Visit note: small gripper for pick-and-place robots

The customer assembles small parts and runs his own robots. His fitters repair them in a workshop on site, and he wants spares that they can handle. He needs a pneumatic angular two-finger gripper. We expect 2,000 a year.

What it handles: parts up to 0.1 kg, held by friction. Some are gripped from outside, others from inside, so both directions of finger movement must do work. His jaws grip up to 12 mm beyond the finger tips. There he wants at least 10 N from each jaw at 5 bar. Each finger should swing at least 12° outward from parallel and at least 4° inward, so that undersized parts are still held.

Duty: up to 150 cycles a minute, two shifts, in a dry hall at 0 to 80 °C. Filtered air comes at 1.5 to 7 bar through his own valve and throttles. Proof pressure is 10.5 bar.

Room and mass: the body must pass through an opening of 25 × 40 mm. Overall length with fingers is 70 mm at most. Bare mass is 125 g at most, because the wrist is small.

What it must fit:
- Mounting by two M4 screws, in any of these places: either broad side, 25 mm apart across the height; one narrow side, 14 mm apart across the width; the rear end, on a diagonal of 14 × 25 mm.
- Jaws held to each finger by two M3 screws, 8.5 mm apart along the finger.
- M5 air fittings.
- His 4 mm round slide-in switches, one to report open and one to report closed.

Repair: his fitters want to renew fingers and all seals at the bench with ordinary hand tools, and to stock few different spares.

# The design

**What the fingers must push**

I start with the jaw. Ten newtons at 12 mm beyond the tip, on a finger that reaches 27.5 mm from its pivot, is 10 × 39.5 = 395 N mm per finger. The 40 mm height limit lets me put the pivots 12.5 mm either side of the centre, which makes the driving lever 12.5 mm. Two fingers then need 2 × 395 / 12.5 = 63 N from the piston. I allow about 10 N for the drag of greased seals, an estimate still to be tested, so I need 73 N.

A 12 mm bore with a 6 mm rod closes with only 42 N at 5 bar. Even with the pivots pushed out to 15 mm it falls short. A 16 mm bore gives 0.5 × π/4 × (16² − 6²) = 86 N closing and 100 N opening. A 20 mm bore would leave 2.5 mm walls in a 25 mm body and add mass for force that nobody asked for. I take 16 mm.

A spring return would save one port. But gripping from inside also needs 10 N per jaw, so the spring would have to supply the same 73 N, and the air would have only 27 N left for the other direction. The cylinder is double-acting.

**Two arms on one pin**

The piston slides and the fingers turn. Link plates between rod and fingers would add two links and more pins in a space a few millimetres wide. Instead each finger is an L whose short arm ends in an open fork, and both forks straddle one 3 mm hardened pin across the rod's head. The open forks also let a finger slide in after the pin is fitted. A stroke of 4.6 mm gives 5.5° inward and atan(3.4 / 12.5) = 15.2° outward.

The two forks must share the pin. Each is 2 mm thick and starts 0.1 mm from the middle plane, so they lie side by side in the head's 4.7 mm slot. One finger turned over serves as the other, which saves a spare.

A roller on the pin would roll where the plain pin slides. But a 5 mm roller in the 6.2 mm arm would leave prongs of 0.6 mm, so the pin stays plain and the surfaces must be hard. At 7 bar each fork takes 70 N over a 2 mm line on a 1.5 mm radius, about 930 MPa of contact pressure. Aluminium or soft steel would dent. The fingers are C45 steel, milled, hardened, ground and blackened. The prong is 1.4 mm wide beside the slot's relief hole. There it sees 73 N × 1.95 mm / 0.65 mm³ = 220 MPa, and twice that if one finger jams and the other runs free. At 144,000 cycles a day fatigue rules: half of 220 MPa, times about 1.4 for the hole's notch, is 150 MPa, and even C45 that is only quenched and tempered endures about 250 MPa.

Each finger turns directly on a bought 3.5 × 21.8 mm needle roller. With one finger jammed at 7 bar, even close to its inner jaw screw, the pivot carries under 200 N, which is 200 / (3.5 × 8.9) = 6.4 MPa. The 6.2 mm cheeks of the body carry the pin and guide the finger sideways with a nominal 0.06 mm of play.

**Cylinder in the 27.5 mm behind the slot**

A separate cylinder bolted behind a finger housing would need a flange and another joint. I bore the cylinder straight into the body. The body is 42.5 × 22 × 36 mm, with a finger slot 15 mm deep. At 2,000 a year it takes about 85 m of bar, so an extrusion die that forms both switch grooves is reasonable. The grooves are undercut, and would otherwise need a special cutter. The bar is 6063-T6, sawn, milled, bored and hard anodised, because the piston runs directly on the bore. The thinnest wall round the bore is 2.4 mm, at the narrow side's M4 holes, so hoop stress at proof is 1.05 × 8 / 2.4 = 3.5 MPa; 6063-T6 yields at about 170 MPa.

From the slot rearward come a recess for the rod's head, a 6 × 9 × 2 lip seal and a phosphor bronze bush 4 mm long that shuts the seal's pocket. In normal work the two fingers' side forces on the rod cancel. If one jams wide open at 7 bar, 140 × tan 15.2° = 38 N pushes the head sideways. The overhang raises that to roughly 130 N at the bush, or 130 / (6 × 3.6) = 6.0 MPa between the bush's countersinks, which bronze carries.

The rod is turned from 303 stainless and ground to 5.96 mm. The brass piston is 6.1 mm long and carries a 12 × 2 O-ring between two lands. An M3 flanged screw holds it to the rod, with a small O-ring under the flange. A ring magnet sits round the piston's hub. Open and closed are only 4.6 mm apart, too close for two switches end to end, so each narrow side has its own groove.

A die-cut nitrile bumper 1 mm thick stops the piston at each end. Each has a 2 mm gap, so air also gets to the area inside it when the piston rests there. The turned 6061-T6 cap is held by an 18 mm retaining ring, which takes 1.05 × 201 = 211 N at proof, about 8 MPa on its groove.

Both M5 ports are on one narrow side, 6 mm either side of its groove. A 1.2 mm drilling from each enters one end of the bore, outside the piston seal's track. The front port closes the fingers and the rear port opens them. No cable is part of the gripper; only the customer's switch leads leave it.

**Putting it together and mending it**

The lip seal goes in from the rear, then the bush is pressed to its shoulder. The drive pin is pressed into the rod's head outside the body, and the rod enters from the slot because its 9 mm head cannot pass the bush. Piston, screw, cap and retaining ring follow from the rear. The fingers slide in from the narrow sides until the forks straddle the pin. The pivot pins go through, and two M2.5 set screws lock each one.

For repair, the hand vents on both check valves are opened first, because 7 bar shut in behind the cap would drive it out with 140 N. An Allen key and a punch free the fingers. Ring pliers open the cylinder. Low-pressure air at the rear port could shoot the cap out, even under a cloth: 1 bar gives 20 N. So the cap has a blind M3 thread in its outer face, three turns deep over a 0.8 mm floor, and one of the customer's jaw screws draws it. A blade in the rod's slot holds it while the piston screw is undone.

**Against the sales note**

- Grip, 10 N per jaw closing: (86 − 10) / 2 × 12.5 = 475 N mm at parallel, the weakest point of the swing. Pivot friction leaves about 450 N mm, or 11 N. Met by calculation; seal drag to be tested. Opening is stronger.
- Payload 0.1 kg: 2 × 0.2 × 11 = 4.4 N of friction against 1 N of weight. Met at 5 bar with the robot at rest, with jaws that give a friction coefficient of 0.2. At 1.5 bar and full jaw reach such jaws alone would miss: each has only about 2.4 N there, and 2 × 0.2 × 2.4 = 0.96 N does not quite hold 0.98 N. His pressure and reach are given, so self-adhesive rubber pads for his jaws go in the box: a friction coefficient of 0.5, to be tested on his parts, gives 2 × 0.5 × 2.4 = 2.4 N. With them it is met there too, by calculation. For upward acceleration the friction leaves 34 m/s² at 5 bar and, with pads, 14 m/s² at 1.5 bar; the customer must be asked what his robots reach.
- Swing 12° out and 4° in: met, with 15.2° and 5.5°.
- 150 cycles a minute: two strokes at 50 mm/s take 0.18 s of the 0.4 s. Met on time. Wear at the plain drive pin over two shifts is to be tested.
- Air from 1.5 bar: 26 N closing against about 10 N of drag. It should move; to be tested.
- 7 bar and proof 10.5 bar: met by calculation, with 3.5 MPa in the thinnest wall and 8 MPa on the ring's groove. Tightness to be tested on each unit.
- 0 to 80 °C: met by the choice of nitrile, good to about 100 °C, a magnet grade for 120 °C and grease rated −20 to 120 °C.
- Opening of 25 × 40 mm: met, with 22.1 × 36 mm over the label.
- Length 70 mm: met, with 61.4 mm.
- Mass 125 g: met. Nominal mass is 100 g; my sum of the pieces is nearer 109 g, to be weighed.
- M4, M3 and M5 threads: met, with M4 at 25 mm, 14 mm and 14 × 25 mm, M3 at 8.5 mm and two M5 ports. The label is 0.1 mm proud on one broad side and must come off if that side is the mounting face.
- Switches: both grooves take the 4 mm type in a 4.2 mm seat; switching points to be tested. Mounting on the rear or the narrow side covers the end or mouth of a groove, so the switches go in first, and room for their leads is to be tested.
- Repair with hand tools: met for the fingers and, since a screw draws the cap, for the piston, screw and cap seals. Missed for the rod seal, which sits behind a pressed bush that needs a puller. The bush must become a sliding fit held by a retaining ring; the rod's guidance and the added length, with 8.6 mm to spare, have to be worked out.
- Few different spares: met, since one finger serves both sides and one bumper both ends.

Two more weak spots remain. The grip is lost when the air is vented, since nothing holds the piston. A moving robot could then throw the part, so two pilot-operated check valves go in the box, one for each air line near the gripper, each with a hand vent for repairs. How long they hold, and whether they open and leave enough grip at 1.5 bar, is to be tested. The finger slot is open and greased, which suits a dry hall but not swarf or washing down.

**Not yet in the model**

The sliding bush is not in the model that follows yet, and it holds up the release. The check valves and pads are not among its parts yet either. Their tests hold up the release too, since the grip without air and at 1.5 bar hangs on them.

design.py (build123d, millimetres) builds the pieces and their assembly, and ends with product, the parts list, where each made piece names the folder of its shop programs. Its other words: bodies: what moves as one, the first standing still; joins: how the copies of a body hold; joints: a tree, each at 0 in the pose drawn; flexible: thin and springy; stops: copies that meet at the end of a range; loops: pins that close a linkage; order: each copy with the way it comes from, and how far; show: about six seconds of the product at work; stands: false if it is held, hung or bolted down; mounted: what a wall, door or bench holds; along: threaded on before the wire is fixed; part_of: the larger machine; yearly: how many are made in a year; spec: the ratings, loads, sizes and flows of such a product; drives: what moves each axis; tools: tool points with their payload; tolerances: datums, sizes and fits that matter, by piece.

FILE: design.py
"""Pneumatic angular two-finger gripper, 16 mm bore, double acting."""
from math import atan, cos, degrees, pi, radians, sin, tan

from build123d import *


# Threads: major diameter, pitch, tap drill (ISO 261 coarse)
M2_5 = (2.5, 0.45, 2.05)
M3 = (3, 0.5, 2.5)
M4 = (4, 0.7, 3.3)
M5 = (5, 0.8, 4.2)
DRILL_POINT = 140
TAP_LEAD = 1.5  # pitches by which a bottoming tap (form E) goes past the full thread
TAP_RUNOUT = 1.5  # pitches of drilled hole under the tap

# Body: x runs from the front face along the bore, y along the pivot pins, z across the fingers
BODY_L, BODY_W, BODY_H = 42.5, 22, 36
EDGE_R = 0.3
SLOT_W, SLOT_DEPTH = 9.6, 15
GROOVE_W = 3.3
SWITCH_D, SWITCH_DEPTH = 4.2, 5.1  # seat for a 4 mm C-slot switch in each narrow side, one for open and one for closed
PIVOT_X, PIVOT_Z = 8.8, 12.5
PIVOT_HOLE, PIVOT_CSK = 3.52, 4.4
SET_Y, SET_CSK = 8.5, 3.5
MOUNT_Y, MOUNT_Z, MOUNT_CSK = 7, 12.5, 4.9
SIDE_MOUNT_X, TOP_MOUNT_X = 20.8, 25.8
SIDE_THREAD, END_THREAD = 6, 7  # full thread in the broad faces, and in top and rear
PORTS = ((26.4, -6), (35.5, 6))  # x and y of the M5 air ports (ISO 16030) beside the lower groove: close, open
PORT_THREAD, PORT_CSK = 5.5, 5.4  # full thread
ORIFICE_D, ORIFICE_SHIFT = 1.2, 1.2  # the front drilling lies ahead of its port's axis, clear of the piston's land
ORIFICES = ((PORTS[0][0] - ORIFICE_SHIFT, PORTS[0][1]), PORTS[1])

# Cylinder
BORE_D, BORE_X = 16, 23.2  # the bore and its floor
BORE_LEAD = 0.4  # 30 degree lead-in for the seals
RECESS_D, RECESS_X = 9.4, 16.5  # room for the rod head
ROD_HOLE = 6.3  # the rod passes clear of the body
ROD_SEAL_D, ROD_SEAL_W, ROD_SEAL_X = 9, 2, 17.3  # lip seal 6 x 9 x 2, in a pocket that is open to the bore
SEAL_FLOAT = 0.2  # its pocket is this much deeper than the lip seal
SEAL_SQUEEZE = 0.2  # each lip stands this far into its seat
GUIDE_D, BUSH_L = 6, 4  # bronze bush that guides the rod and shuts the seal's pocket
BUSH_SEAT, BUSH_PRESS = 12, 0.03  # pressing closes the bush's bore by about 0.01
SEAT_D, SEAT_X = 18, 38.9  # counterbore for the cap's flange
RING_D, RING_T, RING_GROOVE_W, RING_LIP = 19, 1, 1.1, 1.5  # DIN 472 18 x 1
RING_BACK, RING_END, RING_LUG, RING_HOLE, RING_GAP = 2.2, 1.3, 4.1, 2, 4.2  # the gap lets pliers close it to pass the seat
RING_X = BODY_L - RING_LIP - RING_T
STROKE = 4.6
BREAK = 0.2  # edge break
LEAD = 0.3  # lead-in chamfer

# Finger: the pivot is its origin, the tip lies toward -x, the arm toward -z
SIDE_PLAY = 0.06
FINGER_W = SLOT_W - SIDE_PLAY
FINGER_L, FINGER_OUT, FINGER_IN = 27.5, 3.5, 2.6
TIP_R, HEEL_R, HEEL_X = 0.6, 3.5, 4.4
JAW_FIRST, JAW_PITCH, JAW_CSK = 3.5, 8.5, 4.1
JAW_X = (JAW_FIRST - FINGER_L, JAW_FIRST + JAW_PITCH - FINGER_L)
CLOSED_ANGLE = 5.5
CROTCH_R, WAIST_Z, WAIST_R = 3.2, 5, 6
ARM_L, ARM_W, ARM_TIP_R = 14.5, 6.2, 0.8
HUB_L, ROOT_R = 6, 0.5  # the arm keeps the finger's full width this far
FORK_T, FORK_Y = 2, 0.1  # the fork lies beside the middle plane, so that two overlap
FORK_W, FORK_MOUTH_R = 3.04, 0.5
FORK_END, FORK_RELIEF = 11, 3.4  # the slot ends in a hole, 0.7 short of the pin's track, where the grinding wheel runs out
PIVOT_BORE = 3.53  # ground; the hardened finger runs straight on its pin

# Pins and screws
PIVOT_D, PIVOT_L = 3.5, 21.8  # needle roller, DIN 5402-3
DRIVE_D, DRIVE_L, DRIVE_HOLE = 3, 8, 2.99  # dowel, ISO 8734 m6
SET_L, SET_POINT, SET_KEY = 2.5, 1.5, 1.3  # ISO 4026 M2.5, locked and tightened to 0.3 N m
SCREW_L, SCREW_KEY, SCREW_HOLE = 6, 2, 3.4  # ISO 7380-2 M3, locked and tightened to 0.5 N m
SCREW_HEAD_D, SCREW_HEAD_H, SCREW_FLANGE_D, SCREW_FLANGE_T = 5.2, 1.65, 6.9, 0.7

# Piston, from the front
BUMPER_D, BUMPER_HOLE, BUMPER_T = 11.5, 6.3, 1  # 90 Shore A, one at each end of the stroke
BUMPER_GAP = 2  # lets air through to the whole face of the piston when it rests on the bumper
MAGNET_D, MAGNET_HOLE, MAGNET_T = 15, 12, 2  # air passes between magnet and bore
PISTON_D, PISTON_LAND = 15.95, 1.1
PISTON_HUB_D, PISTON_HUB_L = 11.9, 1.5  # the magnet is bonded round the hub; the bumper's blow goes into the hub alone
PISTON_CORD = 2  # O-ring 12 x 2, stretched 3% onto its groove
PISTON_GROOVE_D, PISTON_GROOVE_W = 12.4, 2.4  # pneumatic gland: 10% squeeze on the free cord, about 8% as stretched, 73% fill
PISTON_L = PISTON_HUB_L + 2 * PISTON_LAND + PISTON_GROOVE_W
PILOT_DEPTH = 2.6  # the rod's end seats on the pilot's floor
GLAND_D, GLAND_DEPTH, ROD_CORD = 5.4, 0.8, 1  # for O-ring 3 x 1 under the screw's flange
SOCKET_D, SOCKET_DEPTH = 7.2, 1.5  # takes the screw's head; the piston is gripped by it for fitting

# Rear cap
CAP_D, CAP_FLANGE_D, CAP_FLANGE_T = 15.95, 17.9, 0.9
CAP_LAND, CAP_GROOVE_D, CAP_GROOVE_W = 0.8, 13.6, 1.9
CAP_RING_ID, CAP_CORD = 13.2, 1.5  # O-ring
CAP_POCKET_D, CAP_POCKET_DEPTH = 12, 0.5  # seat of the bumper, with room to bulge
CAP_THREAD = 1.5  # full M3 thread, by which a jaw screw draws the cap

# Places along the bore, with the fingers closed
AXIS_Z = BODY_H / 2
DRIVE_X = round(PIVOT_X + PIVOT_Z * tan(radians(CLOSED_ANGLE)), 2)
BUSH_X = ROD_SEAL_X + ROD_SEAL_W + SEAL_FLOAT
BUMPER_X = BUSH_X + BUSH_L + STROKE
PISTON_X = BUMPER_X + BUMPER_T
PISTON_BACK_X = PISTON_X + PISTON_L
SCREW_X = PISTON_BACK_X - SOCKET_DEPTH
CAP_X = PISTON_BACK_X + BUMPER_T - CAP_POCKET_DEPTH
CAP_L = RING_X - CAP_X
OPEN_ANGLE = degrees(atan((PIVOT_X - DRIVE_X + STROKE) / PIVOT_Z))
SWING = CLOSED_ANGLE + OPEN_ANGLE

# Piston rod: the drive pin is its origin, z runs to the rear
ROD_D = 5.96
HEAD_D, HEAD_FRONT, HEAD_BACK = 9, 3, 6  # its two flats lie flush with the ends of the drive pin
CLEVIS_W, CLEVIS_FLOOR = 4.7, 4.7
NECK_D, NECK_W = 5.6, 1  # run-out for the grinding wheel; it stays ahead of seal and bush
ROD_THREAD = 5  # full thread
ROD_END = PISTON_X + PILOT_DEPTH - DRIVE_X

# Label
LABEL_X, LABEL_Z, LABEL_W, LABEL_H, LABEL_R, LABEL_T = 32.5, 17, 11, 18.5, 0.8, 0.1

# Ratings
WORKING_BAR, MOST_BAR, PROOF_BAR = 5, 7, 10.5
CLOSING_N = int(WORKING_BAR / 10 * pi / 4 * (BORE_D ** 2 - GUIDE_D ** 2))
MOST_OPENING_N = int(MOST_BAR / 10 * pi / 4 * BORE_D ** 2)
GREASE = "NLGI 2 lithium grease with PTFE, fit for NBR, -20 to 120 C"  # for life, put on as the order of assembly says


def tapped_depth(thread, depth):
    """Depth of the tap's tip for a full thread of that depth."""
    return depth + TAP_LEAD * thread[1]


def drilled_depth(thread, depth):
    """Depth of the flat-bottomed tap drill under a blind thread."""
    return round(tapped_depth(thread, depth) + TAP_RUNOUT * thread[1], 2)


def lead_length(radial):
    """Length of a 30 degree lead-in."""
    return radial / tan(radians(30))


def half_section(*points):
    """Section of a round piece from (radius, z) corners, to revolve about z."""
    with BuildSketch(Plane.XZ) as section:
        with BuildLine():
            Polyline(*points, close=True)
        make_face()
    return section.sketch


def blind_thread(thread, depth, countersink):
    """The room of a countersunk blind thread, down from z = 0."""
    major, core = thread[0] / 2, thread[2] / 2
    tapped, drilled = tapped_depth(thread, depth), drilled_depth(thread, depth)
    with BuildPart() as room:
        revolve(half_section((0, 0), (countersink / 2, 0), (major, major - countersink / 2), (major, -tapped), (core, -tapped),
                             (core, -drilled), (0, -drilled)), Axis.Z)
    return room.part


def body_section():
    """The extruded section with its two switch grooves, in y and z."""
    with BuildSketch() as section:
        Rectangle(BODY_W, BODY_H)
        with PolarLocations(BODY_H / 2 - SWITCH_DEPTH, 2, start_angle=90):
            Rectangle(SWITCH_DEPTH, GROOVE_W, align=(Align.MIN, Align.CENTER), mode=Mode.SUBTRACT)
            Circle(SWITCH_D / 2, mode=Mode.SUBTRACT)
        by_height = section.vertices().group_by(Axis.Y)
        fillet(by_height[0] + by_height[-1], EDGE_R)
    return section.sketch


def make_body():
    top, side = BODY_H / 2, BODY_W / 2
    side_thread = blind_thread(M4, SIDE_THREAD, MOUNT_CSK)
    end_thread = blind_thread(M4, END_THREAD, MOUNT_CSK)
    port = blind_thread(M5, PORT_THREAD, PORT_CSK)
    hole, pocket, bush, bore, seat = ROD_HOLE / 2, ROD_SEAL_D / 2, BUSH_SEAT / 2, BORE_D / 2, SEAT_D / 2
    ring_back = BODY_L - RING_LIP
    with BuildPart() as body:
        extrude(Plane.YZ * body_section(), BODY_L)
        # Slot for the fingers
        Box(SLOT_DEPTH, SLOT_W, BODY_H, align=(Align.MIN, Align.CENTER, Align.CENTER), mode=Mode.SUBTRACT)
        # Head recess, rod hole, seal pocket, bush seat, bore, cap seat and ring groove
        with BuildSketch(Plane.XY):
            with BuildLine():
                Polyline((SLOT_DEPTH, 0), (SLOT_DEPTH, RECESS_D / 2), (RECESS_X, RECESS_D / 2), (RECESS_X, hole + LEAD),
                         (RECESS_X + LEAD, hole), (ROD_SEAL_X, hole), (ROD_SEAL_X, pocket), (BUSH_X - lead_length(LEAD), pocket),
                         (BUSH_X, pocket + LEAD), (BUSH_X, bush), (BORE_X - LEAD, bush), (BORE_X, bush + LEAD),
                         (BORE_X, bore), (SEAT_X - lead_length(BORE_LEAD), bore),
                         (SEAT_X, bore + BORE_LEAD), (SEAT_X, seat), (ring_back - RING_GROOVE_W, seat),
                         (ring_back - RING_GROOVE_W, RING_D / 2), (ring_back, RING_D / 2), (ring_back, seat), (BODY_L - LEAD, seat),
                         (BODY_L, seat + LEAD), (BODY_L, 0), close=True)
            make_face()
        revolve(axis=Axis.X, mode=Mode.SUBTRACT)
        # Pivot holes and mounting threads in both broad faces
        for face in (Plane.XZ.offset(side), Plane.XZ.reverse().offset(side)):
            with Locations(face):
                with Locations((PIVOT_X, PIVOT_Z), (PIVOT_X, -PIVOT_Z)):
                    CounterSinkHole(PIVOT_HOLE / 2, PIVOT_CSK / 2, side, 90)
                with Locations((SIDE_MOUNT_X, MOUNT_Z), (SIDE_MOUNT_X, -MOUNT_Z)):
                    add(side_thread, mode=Mode.SUBTRACT)
        # Set screw threads in both narrow sides
        upper, under = Plane.XY.offset(top), Plane.XY.reverse().offset(top)
        with Locations(upper, under):
            with Locations((PIVOT_X, SET_Y), (PIVOT_X, -SET_Y)):
                CounterSinkHole(M2_5[0] / 2, SET_CSK / 2, top - PIVOT_Z, 90)
        # Mounting threads astride the groove
        with Locations(upper):
            with Locations((TOP_MOUNT_X, MOUNT_Y), (TOP_MOUNT_X, -MOUNT_Y)):
                add(end_thread, mode=Mode.SUBTRACT)
        # Rear mounting threads, on a diagonal to clear port and groove
        with Locations(Plane.YZ.offset(BODY_L)):
            with Locations((MOUNT_Y, MOUNT_Z), (-MOUNT_Y, -MOUNT_Z)):
                add(end_thread, mode=Mode.SUBTRACT)
        # Air ports, each with a drilling into one end of the bore
        with Locations(under):
            with Locations(*[(x, -y) for x, y in PORTS]):
                add(port, mode=Mode.SUBTRACT)
            with Locations(*[(x, -y) for x, y in ORIFICES]):
                Hole(ORIFICE_D / 2, top)
    return body.part


def finger_corners():
    """The finger's outline in x and z, clockwise from the tip: x, z, corner radius."""
    arm = ARM_W / 2
    return [(-FINGER_L, FINGER_OUT, TIP_R), (HEEL_X, FINGER_OUT, HEEL_R), (arm, -WAIST_Z, WAIST_R), (arm, -ARM_L, ARM_TIP_R),
            (-arm, -ARM_L, ARM_TIP_R), (-arm, -FINGER_IN, CROTCH_R), (-FINGER_L, -FINGER_IN, TIP_R)]


def make_finger():
    with BuildPart() as finger:
        with BuildSketch(Plane.XZ) as outline:
            with BuildLine():
                Polyline(*[(x, z) for x, z, _ in finger_corners()], close=True)
            make_face()
            for x, z, radius in finger_corners():
                fillet(outline.vertices().sort_by_distance((x, z, 0))[0], radius)
        extrude(amount=FINGER_W / 2, both=True)
        across = finger.edges().group_by(Axis.Y)
        chamfer(across[0] + across[-1], BREAK)
        # The arm is thinned from both sides to a fork
        with BuildSketch(Plane.YZ):
            with Locations((FORK_Y + FORK_T, -HUB_L)):
                RectangleRounded(FINGER_W, ARM_L, ROOT_R, align=(Align.MIN, Align.MAX))
            with Locations((FORK_Y, -HUB_L)):
                RectangleRounded(FINGER_W, ARM_L, ROOT_R, align=(Align.MAX, Align.MAX))
        extrude(amount=FINGER_L, both=True, mode=Mode.SUBTRACT)
        # Slot for the drive pin, with a rounded mouth
        with BuildSketch(Plane.XZ):
            with Locations((0, -FORK_END)):
                Rectangle(FORK_W, ARM_L, align=(Align.CENTER, Align.MAX))
                Circle(FORK_RELIEF / 2)
        extrude(amount=FINGER_W, both=True, mode=Mode.SUBTRACT)
        mouth = finger.edges().filter_by(Axis.Y).group_by(Axis.Z)[0].sort_by_distance((0, 0, -ARM_L))[:2]
        fillet(mouth, FORK_MOUTH_R)
        # Pivot bore; its countersinks hold grease
        with Locations(Plane.XZ.offset(FINGER_W / 2), Plane.XZ.reverse().offset(FINGER_W / 2)):
            CounterSinkHole(PIVOT_BORE / 2, PIVOT_BORE / 2 + LEAD, FINGER_W / 2, 90)
        # Jaw threads, countersunk from both faces
        with Locations(Plane.XY.offset(FINGER_OUT), Plane.XY.reverse().offset(FINGER_IN)):
            with Locations(*[(x, 0) for x in JAW_X]):
                CounterSinkHole(M3[0] / 2, JAW_CSK / 2, FINGER_OUT, 90)
    return finger.part


def make_rod_bush():
    with BuildPart() as bush:
        Cylinder((BUSH_SEAT + BUSH_PRESS) / 2, BUSH_L, align=(Align.CENTER, Align.CENTER, Align.MIN))
        chamfer(bush.edges().filter_by(GeomType.CIRCLE), LEAD)
        with Locations(Plane.XY.offset(BUSH_L), Plane.XY.reverse()):
            CounterSinkHole(GUIDE_D / 2, GUIDE_D / 2 + BREAK, BUSH_L / 2, 90)
    return bush.part


def make_piston_rod():
    head, rod, neck = HEAD_D / 2, ROD_D / 2, NECK_D / 2
    thread = blind_thread(M3, ROD_THREAD, M3[0] + BREAK)
    flats = Plane.XZ.offset(DRIVE_L / 2), Plane.XZ.reverse().offset(DRIVE_L / 2)
    with BuildPart() as piston_rod:
        revolve(half_section((0, -HEAD_FRONT), (head - LEAD, -HEAD_FRONT), (head, LEAD - HEAD_FRONT), (head, HEAD_BACK - BREAK),
                             (head - BREAK, HEAD_BACK), (neck, HEAD_BACK), (neck, HEAD_BACK + NECK_W), (rod, HEAD_BACK + NECK_W),
                             (rod, ROD_END - lead_length(LEAD)), (rod - LEAD, ROD_END), (0, ROD_END)), Axis.Z)
        # Slot for both forks
        with Locations((0, 0, CLEVIS_FLOOR)):
            Box(HEAD_D, CLEVIS_W, CLEVIS_FLOOR + HEAD_FRONT, align=(Align.CENTER, Align.CENTER, Align.MAX), mode=Mode.SUBTRACT)
        # Flats for anvil and punch, and the drive pin's hole with a lead-in on each
        with Locations(*flats):
            Box(HEAD_D, 2 * ROD_END, HEAD_D, align=(Align.CENTER, Align.CENTER, Align.MIN), mode=Mode.SUBTRACT)
            CounterSinkHole(DRIVE_HOLE / 2, DRIVE_HOLE / 2 + LEAD, DRIVE_L / 2, 90)
        with Locations((0, 0, ROD_END)):
            add(thread, mode=Mode.SUBTRACT)
    return piston_rod.part


def make_piston():
    with BuildPart() as piston:
        with BuildSketch(Plane.XY.offset(PISTON_HUB_L)):
            Circle(PISTON_D / 2)
        extrude(amount=PISTON_L - PISTON_HUB_L)
        chamfer(piston.edges().filter_by(GeomType.CIRCLE), LEAD)
        # Hub for the magnet
        Cylinder(PISTON_HUB_D / 2, PISTON_HUB_L, align=(Align.CENTER, Align.CENTER, Align.MIN))
        chamfer(piston.edges().group_by(Axis.Z)[0], BREAK)
        # Groove for the piston seal
        with BuildSketch(Plane.XY.offset(PISTON_HUB_L + PISTON_LAND)):
            Circle(BORE_D / 2)
            Circle(PISTON_GROOVE_D / 2, mode=Mode.SUBTRACT)
        extrude(amount=PISTON_GROOVE_W, mode=Mode.SUBTRACT)
        # Pilot for the rod
        with Locations(Plane.XY.reverse()):
            CounterSinkHole(GUIDE_D / 2, GUIDE_D / 2 + LEAD, PILOT_DEPTH, 90)
        # Socket for the screw's head, gland and screw hole
        with Locations((0, 0, PISTON_L)):
            CounterSinkHole(SOCKET_D / 2, SOCKET_D / 2 + BREAK, SOCKET_DEPTH, 90)
            CounterBoreHole(SCREW_HOLE / 2, GLAND_D / 2, SOCKET_DEPTH + GLAND_DEPTH, PISTON_L)
    return piston.part


def make_bumper():
    with BuildPart() as bumper:
        with BuildSketch():
            Circle(BUMPER_D / 2)
            Circle(BUMPER_HOLE / 2, mode=Mode.SUBTRACT)
            Rectangle(BUMPER_D, BUMPER_GAP, align=(Align.MIN, Align.CENTER), mode=Mode.SUBTRACT)
        extrude(amount=BUMPER_T)
    return bumper.part


def make_rear_cap():
    plug, groove, flange = CAP_D / 2, CAP_GROOVE_D / 2, CAP_FLANGE_D / 2
    thread = blind_thread(M3, CAP_THREAD, M3[0] + 2 * BREAK)
    groove_end, flange_z = CAP_LAND + CAP_GROOVE_W, CAP_L - CAP_FLANGE_T
    with BuildPart() as cap:
        revolve(half_section((0, 0), (plug - LEAD, 0), (plug, LEAD), (plug, CAP_LAND), (groove, CAP_LAND), (groove, groove_end),
                             (plug, groove_end), (plug, flange_z), (flange - BREAK, flange_z), (flange, flange_z + BREAK),
                             (flange, CAP_L - BREAK), (flange - BREAK, CAP_L), (0, CAP_L)), Axis.Z)
        Hole(CAP_POCKET_D / 2, CAP_POCKET_DEPTH)
        with Locations((0, 0, CAP_L)):
            add(thread, mode=Mode.SUBTRACT)
    return cap.part


# Bought parts

def hardened_pin(d, length):
    with BuildPart() as pin:
        Cylinder(d / 2, length)
        fillet(pin.edges().filter_by(GeomType.CIRCLE), LEAD)
    return pin.part


def make_pivot_pin():
    return hardened_pin(PIVOT_D, PIVOT_L)


def make_drive_pin():
    return hardened_pin(DRIVE_D, DRIVE_L)


def make_set_screw():
    radius, point = M2_5[0] / 2, SET_POINT / 2
    with BuildPart() as screw:
        revolve(half_section((0, 0), (radius - BREAK, 0), (radius, -BREAK), (radius, radius - point - SET_L), (point, -SET_L), (0, -SET_L)), Axis.Z)
        with BuildSketch():
            RegularPolygon(SET_KEY / 2, 6, major_radius=False)
        extrude(amount=-SET_L / 2, mode=Mode.SUBTRACT)
    return screw.part


def make_piston_screw():
    """Flanged button head."""
    with BuildPart() as screw:
        Cylinder(M3[0] / 2, SCREW_L, align=(Align.CENTER, Align.CENTER, Align.MAX))
        chamfer(screw.edges().group_by(Axis.Z)[0], LEAD)
        Cylinder(SCREW_FLANGE_D / 2, SCREW_FLANGE_T, align=(Align.CENTER, Align.CENTER, Align.MIN))
        Cylinder(SCREW_HEAD_D / 2, SCREW_HEAD_H, align=(Align.CENTER, Align.CENTER, Align.MIN))
        fillet(screw.edges().group_by(Axis.Z)[-1], SCREW_HEAD_H / 2)
        with BuildSketch(Plane.XY.offset(SCREW_HEAD_H)):
            RegularPolygon(SCREW_KEY / 2, 6, major_radius=False)
        extrude(amount=SCREW_FLANGE_T / 2 - SCREW_HEAD_H, mode=Mode.SUBTRACT)
    return screw.part


def o_ring(bore, cord):
    with BuildPart() as ring:
        Torus((bore + cord) / 2, cord / 2)
    return ring.part


def make_rod_o_ring():
    return o_ring(M3[0], ROD_CORD)


def make_cap_o_ring():
    return o_ring(CAP_RING_ID, CAP_CORD)


def make_piston_seal():
    """As it lies, stretched, midway between groove and bore."""
    return o_ring((PISTON_GROOVE_D + BORE_D) / 2 - PISTON_CORD, PISTON_CORD)


def make_rod_seal():
    """U-cup; its lips point to +z."""
    inner, outer = GUIDE_D / 2, ROD_SEAL_D / 2
    middle, lip = (inner + outer) / 2, (outer - inner) / 4
    with BuildPart() as seal:
        revolve(half_section((inner, 0), (outer, 0), (outer + SEAL_SQUEEZE, ROD_SEAL_W - LEAD), (outer, ROD_SEAL_W),
                             (outer + SEAL_SQUEEZE - lip, ROD_SEAL_W), (middle, ROD_SEAL_W / 3), (inner - SEAL_SQUEEZE + lip, ROD_SEAL_W),
                             (inner, ROD_SEAL_W), (inner - SEAL_SQUEEZE, ROD_SEAL_W - LEAD)), Axis.Z)
    return seal.part


def make_magnet():
    with BuildPart() as magnet:
        with BuildSketch():
            Circle(MAGNET_D / 2)
            Circle(MAGNET_HOLE / 2, mode=Mode.SUBTRACT)
        extrude(amount=MAGNET_T)
        chamfer(magnet.edges().filter_by(GeomType.CIRCLE), BREAK)
    return magnet.part


def make_retaining_ring():
    """As it sits in its groove."""
    lug_r, lug_y = (RING_D - RING_LUG) / 2, (RING_GAP + RING_LUG) / 2 - LEAD
    lugs = [((lug_r ** 2 - lug_y ** 2) ** 0.5, y) for y in (lug_y, -lug_y)]
    with BuildPart() as ring:
        with BuildSketch():
            Circle(RING_D / 2)
            with Locations(((RING_BACK - RING_END) / 2, 0)):
                Circle((RING_D - RING_BACK - RING_END) / 2, mode=Mode.SUBTRACT)
            with Locations(*lugs):
                Circle(RING_LUG / 2 - BREAK)
                Circle(RING_HOLE / 2, mode=Mode.SUBTRACT)
            Rectangle(RING_D, RING_GAP, align=(Align.MIN, Align.CENTER), mode=Mode.SUBTRACT)
        extrude(amount=RING_T)
    return ring.part


def make_label():
    with BuildPart() as label:
        with BuildSketch():
            RectangleRounded(LABEL_W, LABEL_H, LABEL_R)
        extrude(amount=LABEL_T)
    return label.part


def on_axis(x):
    """A round piece on the bore's axis, its z toward the rear."""
    return Location((x, 0, AXIS_Z), (0, 90, 0))


def across(x, z):
    """A pin along y."""
    return Location((x, 0, z), (90, 0, 0))


UPPER_Z, LOWER_Z = AXIS_Z + PIVOT_Z, AXIS_Z - PIVOT_Z
SET_RISE = PIVOT_D / 2 + SET_L

if __name__ == "__main__":
    finger, bumper, pivot_pin, set_screw = make_finger(), make_bumper(), make_pivot_pin(), make_set_screw()
    assembly = Compound(children=[
        Location((0, 0, AXIS_Z)) * make_body(),  # Body-1
        Location((PIVOT_X, 0, UPPER_Z), (0, -CLOSED_ANGLE, 0)) * finger,  # Finger-1
        Location((PIVOT_X, 0, LOWER_Z), (180, -CLOSED_ANGLE, 0)) * finger,  # Finger-2
        *[across(PIVOT_X, z) * pivot_pin for z in (UPPER_Z, LOWER_Z)],  # Pivot pin
        Location((PIVOT_X, -SET_Y, UPPER_Z + SET_RISE)) * set_screw,  # Set screw, thread lock-1
        Location((PIVOT_X, SET_Y, UPPER_Z + SET_RISE)) * set_screw,  # Set screw, thread lock-2
        Location((PIVOT_X, -SET_Y, LOWER_Z - SET_RISE), (180, 0, 0)) * set_screw,  # Set screw, thread lock-3
        Location((PIVOT_X, SET_Y, LOWER_Z - SET_RISE), (180, 0, 0)) * set_screw,  # Set screw, thread lock-4
        on_axis(DRIVE_X) * make_piston_rod(),  # Piston rod-1
        across(DRIVE_X, AXIS_Z) * make_drive_pin(),  # Drive pin-1
        on_axis(ROD_SEAL_X) * make_rod_seal(),  # Rod seal-1
        on_axis(BUSH_X) * make_rod_bush(),  # Rod bush-1
        *[on_axis(x) * bumper for x in (BUMPER_X, PISTON_BACK_X)],  # Bumper
        on_axis(PISTON_X) * make_piston(),  # Piston-1
        on_axis(PISTON_X + PISTON_HUB_L - MAGNET_T) * make_magnet(),  # Magnet-1
        on_axis(SCREW_X - GLAND_DEPTH / 2) * make_rod_o_ring(),  # Rod O-ring-1
        on_axis(PISTON_BACK_X - PISTON_LAND - PISTON_GROOVE_W / 2) * make_piston_seal(),  # Piston seal-1
        on_axis(SCREW_X) * make_piston_screw(),  # Piston screw, thread lock-1
        on_axis(CAP_X) * make_rear_cap(),  # Rear cap-1
        on_axis(CAP_X + CAP_LAND + CAP_GROOVE_W / 2) * make_cap_o_ring(),  # Cap O-ring-1
        on_axis(RING_X) * make_retaining_ring(),  # Retaining ring-1
        Location((LABEL_X, -BODY_W / 2, LABEL_Z), (90, 0, 0)) * make_label(),  # Label-1
    ])

FRONT, REAR = [-1, 0, 0], [1, 0, 0]
SIN, COS = sin(radians(CLOSED_ANGLE)), cos(radians(CLOSED_ANGLE))
GRIP_POINT = [PIVOT_X + JAW_X[0] * COS + FINGER_IN * SIN, 0, UPPER_Z + JAW_X[0] * SIN - FINGER_IN * COS]

product = {
    "name": "Pneumatic angular two-finger gripper, 16 mm bore",
    "yearly": 2000,
    "pieces": {
        "Body": {"folder": "body", "material": "aluminium 6063-T6", "finish": "aluminium"},
        "Finger": {"folder": "finger", "material": "steel C45", "finish": "blackened steel"},
        "Rod bush": {"folder": "rod_bush", "material": "phosphor bronze", "finish": "bronze"},
        "Piston rod": {"folder": "piston_rod", "material": "stainless steel 303", "finish": "stainless steel"},
        "Piston": {"folder": "piston", "material": "brass C360", "finish": "brass"},
        "Bumper": {"folder": "bumper", "material": "rubber NBR", "finish": "black rubber"},
        "Rear cap": {"folder": "rear_cap", "material": "aluminium 6061-T6", "finish": "aluminium"},
        "Pivot pin": {"bought": "needle roller DIN 5402 3.5 x 21.8, hardened and ground", "material": "bearing steel 100Cr6", "finish": "polished steel", "grams": 1.6},
        "Drive pin": {"bought": "dowel pin ISO 8734 3 m6 x 8, hardened and ground", "material": "bearing steel 100Cr6", "finish": "polished steel", "grams": 0.44},
        "Set screw, thread lock": {"bought": "ISO4026 M2.5x2.5"},
        "Piston screw, thread lock": {"bought": "flanged button head socket screw ISO 7380-2 M3 x 6, 10.9", "material": "bolt steel 23MnB4",
                                      "finish": "blackened steel", "grams": 0.6,
                                      "threads": [{"male": True, "d": M3[0], "pitch": M3[1], "from": [0, 0, 0], "to": [0, 0, -SCREW_L]}]},
        "Magnet": {"bought": "NdFeB N35H ring magnet 15 x 12 x 2, axially magnetised, nickel plated", "material": "NdFeB", "finish": "nickel", "grams": 0.95},
        "Piston seal": {"bought": "ORING 12x2", "material": "rubber NBR"},
        "Rod seal": {"bought": "NBR pneumatic U-cup lip seal 6 x 9 x 2", "material": "rubber NBR", "finish": "black rubber", "grams": 0.1},
        "Rod O-ring": {"bought": "ORING 3x1", "material": "rubber NBR"},
        "Cap O-ring": {"bought": "ORING 13.2x1.5", "material": "rubber NBR"},
        "Retaining ring": {"bought": "internal circlip DIN 472 18 x 1", "material": "spring steel", "finish": "blackened steel", "grams": 0.7, "flexible": True},
        "Label": {"bought": "self-adhesive polyester label 18.5 x 11, matt silver", "material": "PET", "finish": "#dcdcde plastic", "grams": 0.03},
    },
    "bodies": {
        "body": ["Body-1"],
        "piston": ["Piston rod-1", "Drive pin-1", "Bumper-1", "Piston-1", "Magnet-1", "Rod O-ring-1", "Piston seal-1", "Piston screw, thread lock-1"],
        "upper finger": ["Finger-1"],
        "lower finger": ["Finger-2"],
    },
    "joins": [["Rod bush-1", "Body-1", "press"], ["Drive pin-1", "Piston rod-1", "press"],
              ["Magnet-1", "Piston-1", "glue"],  # acrylic magnet adhesive for 120 C, on hub and shoulder
              ["Bumper-1", "Piston-1", "glue"], ["Bumper-2", "Rear cap-1", "glue"],  # rubber-toughened cyanoacrylate, only ever pressed
              ["Retaining ring-1", "Body-1", "snap"],  # closed with pliers and let go in its groove
              ["Label-1", "Body-1", "glue"]],  # by its own adhesive
    "joints": [
        {"name": "stroke", "type": "slide", "on": "body", "moves": "piston", "at": [PISTON_X, 0, AXIS_Z], "axis": FRONT, "range": [0, STROKE]},
        {"name": "upper pivot", "type": "hinge", "on": "body", "moves": "upper finger", "at": [PIVOT_X, 0, UPPER_Z], "axis": [0, 1, 0], "range": [0, SWING]},
        {"name": "lower pivot", "type": "hinge", "on": "body", "moves": "lower finger", "at": [PIVOT_X, 0, LOWER_Z], "axis": [0, -1, 0], "range": [0, SWING]},
    ],
    "loops": [
        {"between": ["upper finger", "piston"], "type": "slot", "at": [DRIVE_X, FORK_Y + FORK_T / 2, AXIS_Z], "axis": [0, 1, 0], "along": [SIN, 0, -COS]},
        {"between": ["lower finger", "piston"], "type": "slot", "at": [DRIVE_X, -FORK_Y - FORK_T / 2, AXIS_Z], "axis": [0, 1, 0], "along": [SIN, 0, COS]},
    ],
    "stops": [{"joint": "stroke", "at": 0, "between": ["Piston-1", "Bumper-2"]}, {"joint": "stroke", "at": STROKE, "between": ["Bumper-1", "Rod bush-1"]}],
    # Supply: air at 1.5 to 7 bar from an outside 5/2 valve; the front port closes, the rear port opens. Nothing is electric.
    # The user's exhaust throttles on the two ports set the speed; the bumpers take the blow if he runs without them.
    # Rated: closing at 5 bar; peak: opening at 7 bar; both before the drag of the greased seals, estimated at 10 N
    "drives": [{"joint": "stroke", "by": ["Body-1", "Piston-1"], "rated": CLOSING_N, "peak": MOST_OPENING_N, "speed": 50}],
    "tools": [{"on": "Finger-1", "at": GRIP_POINT, "payload_kg": 0.1}],
    "order": [
        {"put": ["Body-1"]},  # washed; bore, seal pocket and both cheeks get a film of grease
        {"put": ["Rod seal-1"], "from": REAR, "travel": 30},  # heel first, its cup filled with grease
        {"put": ["Rod bush-1"], "from": REAR, "travel": 30},  # pressed to its shoulder, then greased
        # The head lies on a flat anvil, with a forked steel packer filling its slot; a flat punch presses the pin flush
        {"group": "rod", "steps": [{"put": ["Piston rod-1"]}, {"put": ["Drive pin-1"], "from": [0, -1, 0], "travel": 12}]},
        {"put": ["@rod"], "from": FRONT, "travel": 36},  # shank and drive pin greased
        # Magnet and bumpers are bonded to dry faces; then the seals and their grooves are greased
        {"group": "piston", "steps": [
            {"put": ["Piston-1"]},
            {"put": ["Magnet-1"], "from": FRONT, "travel": 6},
            {"put": ["Bumper-1"], "from": FRONT, "travel": 6},
            {"put": ["Piston seal-1"], "from": REAR, "travel": 8}]},  # stretched over the land, as is the cap's O-ring
        {"put": ["@piston"], "from": REAR, "travel": 20},
        {"group": "screw", "steps": [{"put": ["Piston screw, thread lock-1"]}, {"put": ["Rod O-ring-1"], "from": FRONT, "travel": 8}]},
        {"put": ["@screw"], "from": REAR, "travel": 20},  # a blade in the head's slot holds the rod
        {"group": "cap", "steps": [
            {"put": ["Rear cap-1"]},
            {"put": ["Bumper-2"], "from": FRONT, "travel": 6},
            {"put": ["Cap O-ring-1"], "from": FRONT, "travel": 6}]},
        {"put": ["@cap"], "from": REAR, "travel": 12},
        {"put": ["Retaining ring-1"], "from": REAR, "travel": 6},
        {"put": ["Finger-1"], "from": [-SIN, 0, COS], "travel": 24},  # fork, pivot bore and sides of both fingers greased
        {"put": ["Finger-2"], "from": [-SIN, 0, -COS], "travel": 24},
        {"put": ["Pivot pin-1", "Pivot pin-2"], "from": [0, -1, 0], "travel": 25},
        {"put": ["Set screw, thread lock-1", "Set screw, thread lock-2"], "from": [0, 0, 1], "travel": 6},
        {"put": ["Set screw, thread lock-3", "Set screw, thread lock-4"], "from": [0, 0, -1], "travel": 6},
        {"put": ["Label-1"], "from": [0, -1, 0], "travel": 5},
    ],
    "show": [{"move": {"stroke": STROKE}, "seconds": 1.2}, {"move": {"stroke": DRIVE_X - PIVOT_X}, "seconds": 1},
             {"move": {"stroke": DRIVE_X - PIVOT_X}, "seconds": 1}, {"move": {"stroke": STROKE}, "seconds": 1},
             {"move": {"stroke": 0}, "seconds": 1.5}],
    # Sizes and tolerances hold after anodising. The fits that they give, in mm:
    # piston in bore 0.05 to 0.09; cap in bore 0.05 to 0.10; rod in pressed bush 0.03 to 0.06, in the piston's pilot 0.04 to 0.06;
    # finger between the cheeks 0.026 to 0.094; pivot pin in finger 0.03 to 0.05, in body 0.02 to 0.04; drive pin in fork 0.01 to 0.06;
    # tight: bush in body 0.013 to 0.036, drive pin (3.002 to 3.008) in rod 0.006 to 0.018; the body's cheeks also shut that pin in
    "tolerances": {
        "Body": {"general": "ISO 2768-mK", "datums": [[BODY_L, MOUNT_Y, -MOUNT_Z], [BUMPER_X, 0, BORE_D / 2]], "features": [
            {"at": [BUMPER_X, 0, BORE_D / 2], "size": "H7", "ra": 0.4},
            {"at": [BUSH_X + BUSH_L / 2, 0, BUSH_SEAT / 2], "size": "H6", "position": 0.02},
            {"at": [ROD_SEAL_X + ROD_SEAL_W / 2, 0, ROD_SEAL_D / 2], "size": "H8", "ra": 0.8},
            {"at": [BODY_L - RING_LIP / 2, 0, SEAT_D / 2], "size": "H9"},
            {"at": [RING_X + RING_T / 2, 0, RING_D / 2], "size": "H11"},
            *[{"at": [PIVOT_X + PIVOT_HOLE / 2, y, z], "size": "H7", "position": 0.1} for y in (SET_Y, -SET_Y) for z in (PIVOT_Z, -PIVOT_Z)],
            *[{"at": [PIVOT_X, y, 0], "place": 0.012, "ra": 0.8} for y in (SLOT_W / 2, -SLOT_W / 2)],
            {"at": [RECESS_X, 0, RECESS_D / 2 - LEAD], "place": 0.05},
            {"at": [ROD_SEAL_X, 0, ROD_SEAL_D / 2 - LEAD], "place": 0.05},
            {"at": [BUSH_X, 0, BUSH_SEAT / 2 - LEAD], "place": 0.05},
            {"at": [SEAT_X, 0, SEAT_D / 2 - LEAD], "place": 0.05},
            {"at": [RING_X + RING_T - RING_GROOVE_W, 0, (SEAT_D + RING_D) / 4], "place": 0.05},
            {"at": [RING_X + RING_T, 0, (SEAT_D + RING_D) / 4], "place": 0.05}]},
        "Finger": {"general": "ISO 2768-fH", "datums": [[-PIVOT_X, FINGER_W / 2, 0], [PIVOT_BORE / 2, 0, 0]], "features": [
            {"at": [PIVOT_BORE / 2, 0, 0], "size": "H7", "ra": 0.4},
            *[{"at": [-PIVOT_X, y, 0], "place": 0.005, "ra": 0.8} for y in (FINGER_W / 2, -FINGER_W / 2)],
            *[{"at": [x, FORK_Y + FORK_T / 2, -PIVOT_Z], "place": 0.01, "ra": 0.4} for x in (FORK_W / 2, -FORK_W / 2)],
            *[{"at": [0, y, -(HUB_L + FORK_END) / 2], "place": 0.03} for y in (FORK_Y, FORK_Y + FORK_T)]]},
        "Piston rod": {"general": "ISO 2768-fH", "datums": [[(M3[0] + ROD_D) / 4, 0, ROD_END], [ROD_D / 2, 0, ROD_END - STROKE]], "features": [
            {"at": [ROD_D / 2, 0, ROD_END - STROKE], "size": "h6", "ra": 0.2},
            *[{"at": [DRIVE_HOLE / 2, y, 0], "size": "H6", "position": 0.1} for y in ((CLEVIS_W + DRIVE_L) / 4, -(CLEVIS_W + DRIVE_L) / 4)],
            *[{"at": [0, y, DRIVE_D], "place": 0.03} for y in (CLEVIS_W / 2, -CLEVIS_W / 2)]]},
        "Rod bush": {"general": "ISO 2768-fH", "features": [
            {"at": [(BUSH_SEAT + BUSH_PRESS) / 2, 0, BUSH_L / 2], "size": "js6"},
            {"at": [GUIDE_D / 2, 0, BUSH_L / 2], "size": "H7", "position": 0.02, "ra": 0.8}]},
        "Piston": {"general": "ISO 2768-fH", "datums": [[(SCREW_HOLE + GUIDE_D) / 4, 0, PILOT_DEPTH], [GUIDE_D / 2, 0, PILOT_DEPTH / 2]], "features": [
            {"at": [GUIDE_D / 2, 0, PILOT_DEPTH / 2], "size": "H7"},
            *[{"at": [PISTON_D / 2, 0, z], "size": "h7", "position": 0.02, "ra": 0.8} for z in (PISTON_HUB_L + PISTON_LAND / 2, PISTON_L - PISTON_LAND / 2)],
            {"at": [PISTON_GROOVE_D / 2, 0, (PISTON_HUB_L + PISTON_L) / 2], "size": "h9", "ra": 0.8},
            {"at": [PISTON_HUB_D / 2, 0, PISTON_HUB_L / 2], "size": "h9"}]},
        "Rear cap": {"general": "ISO 2768-fH", "features": [
            *[{"at": [CAP_D / 2, 0, z], "size": "h8"} for z in (CAP_LAND - BREAK, CAP_LAND + CAP_GROOVE_W + BREAK)],
            {"at": [CAP_GROOVE_D / 2, 0, CAP_LAND + CAP_GROOVE_W / 2], "size": "h9", "ra": 0.8},
            {"at": [CAP_FLANGE_D / 2, 0, CAP_L - CAP_FLANGE_T / 2], "size": "h9"}]},
    },
    "stands": False,
    "mounted": ["Body-1"],
    "part_of": "pick-and-place robot",
    "spec": {
        "size": [61.4, BODY_W, BODY_H],
        "grams": 100,
        "celsius": [0, 80],
        "lubricant": GREASE,
        "mates": [["Body-1", "M5"], ["Body-1", "M4"], ["Finger-1", "M3"], ["Finger-2", "M3"], ["Rear cap-1", "M3"]],
        # Each finger takes half of the piston's force
        "work": [{"drive": "stroke", "by": "fluid", "out": "upper pivot", "travel": 20, "newtons": 400, "rated": CLOSING_N / 2},
                 {"drive": "stroke", "by": "fluid", "out": "lower pivot", "travel": 20, "newtons": 400, "rated": CLOSING_N / 2}],
        "loads": [{"in": "Body-1", "bar": PROOF_BAR}, {"joint": "stroke", "newtons": MOST_OPENING_N}],
        "flows": [
            {"of": "air", "bar": MOST_BAR, "in": [*PORTS[0], 1], "out": [BORE_X + 1, 0, AXIS_Z + 6], "bore": 1},
            {"of": "air", "bar": MOST_BAR, "in": [*PORTS[1], 1], "out": [(PISTON_BACK_X + CAP_X) / 2, 0, AXIS_Z + 7], "bore": 1}],
    },
}
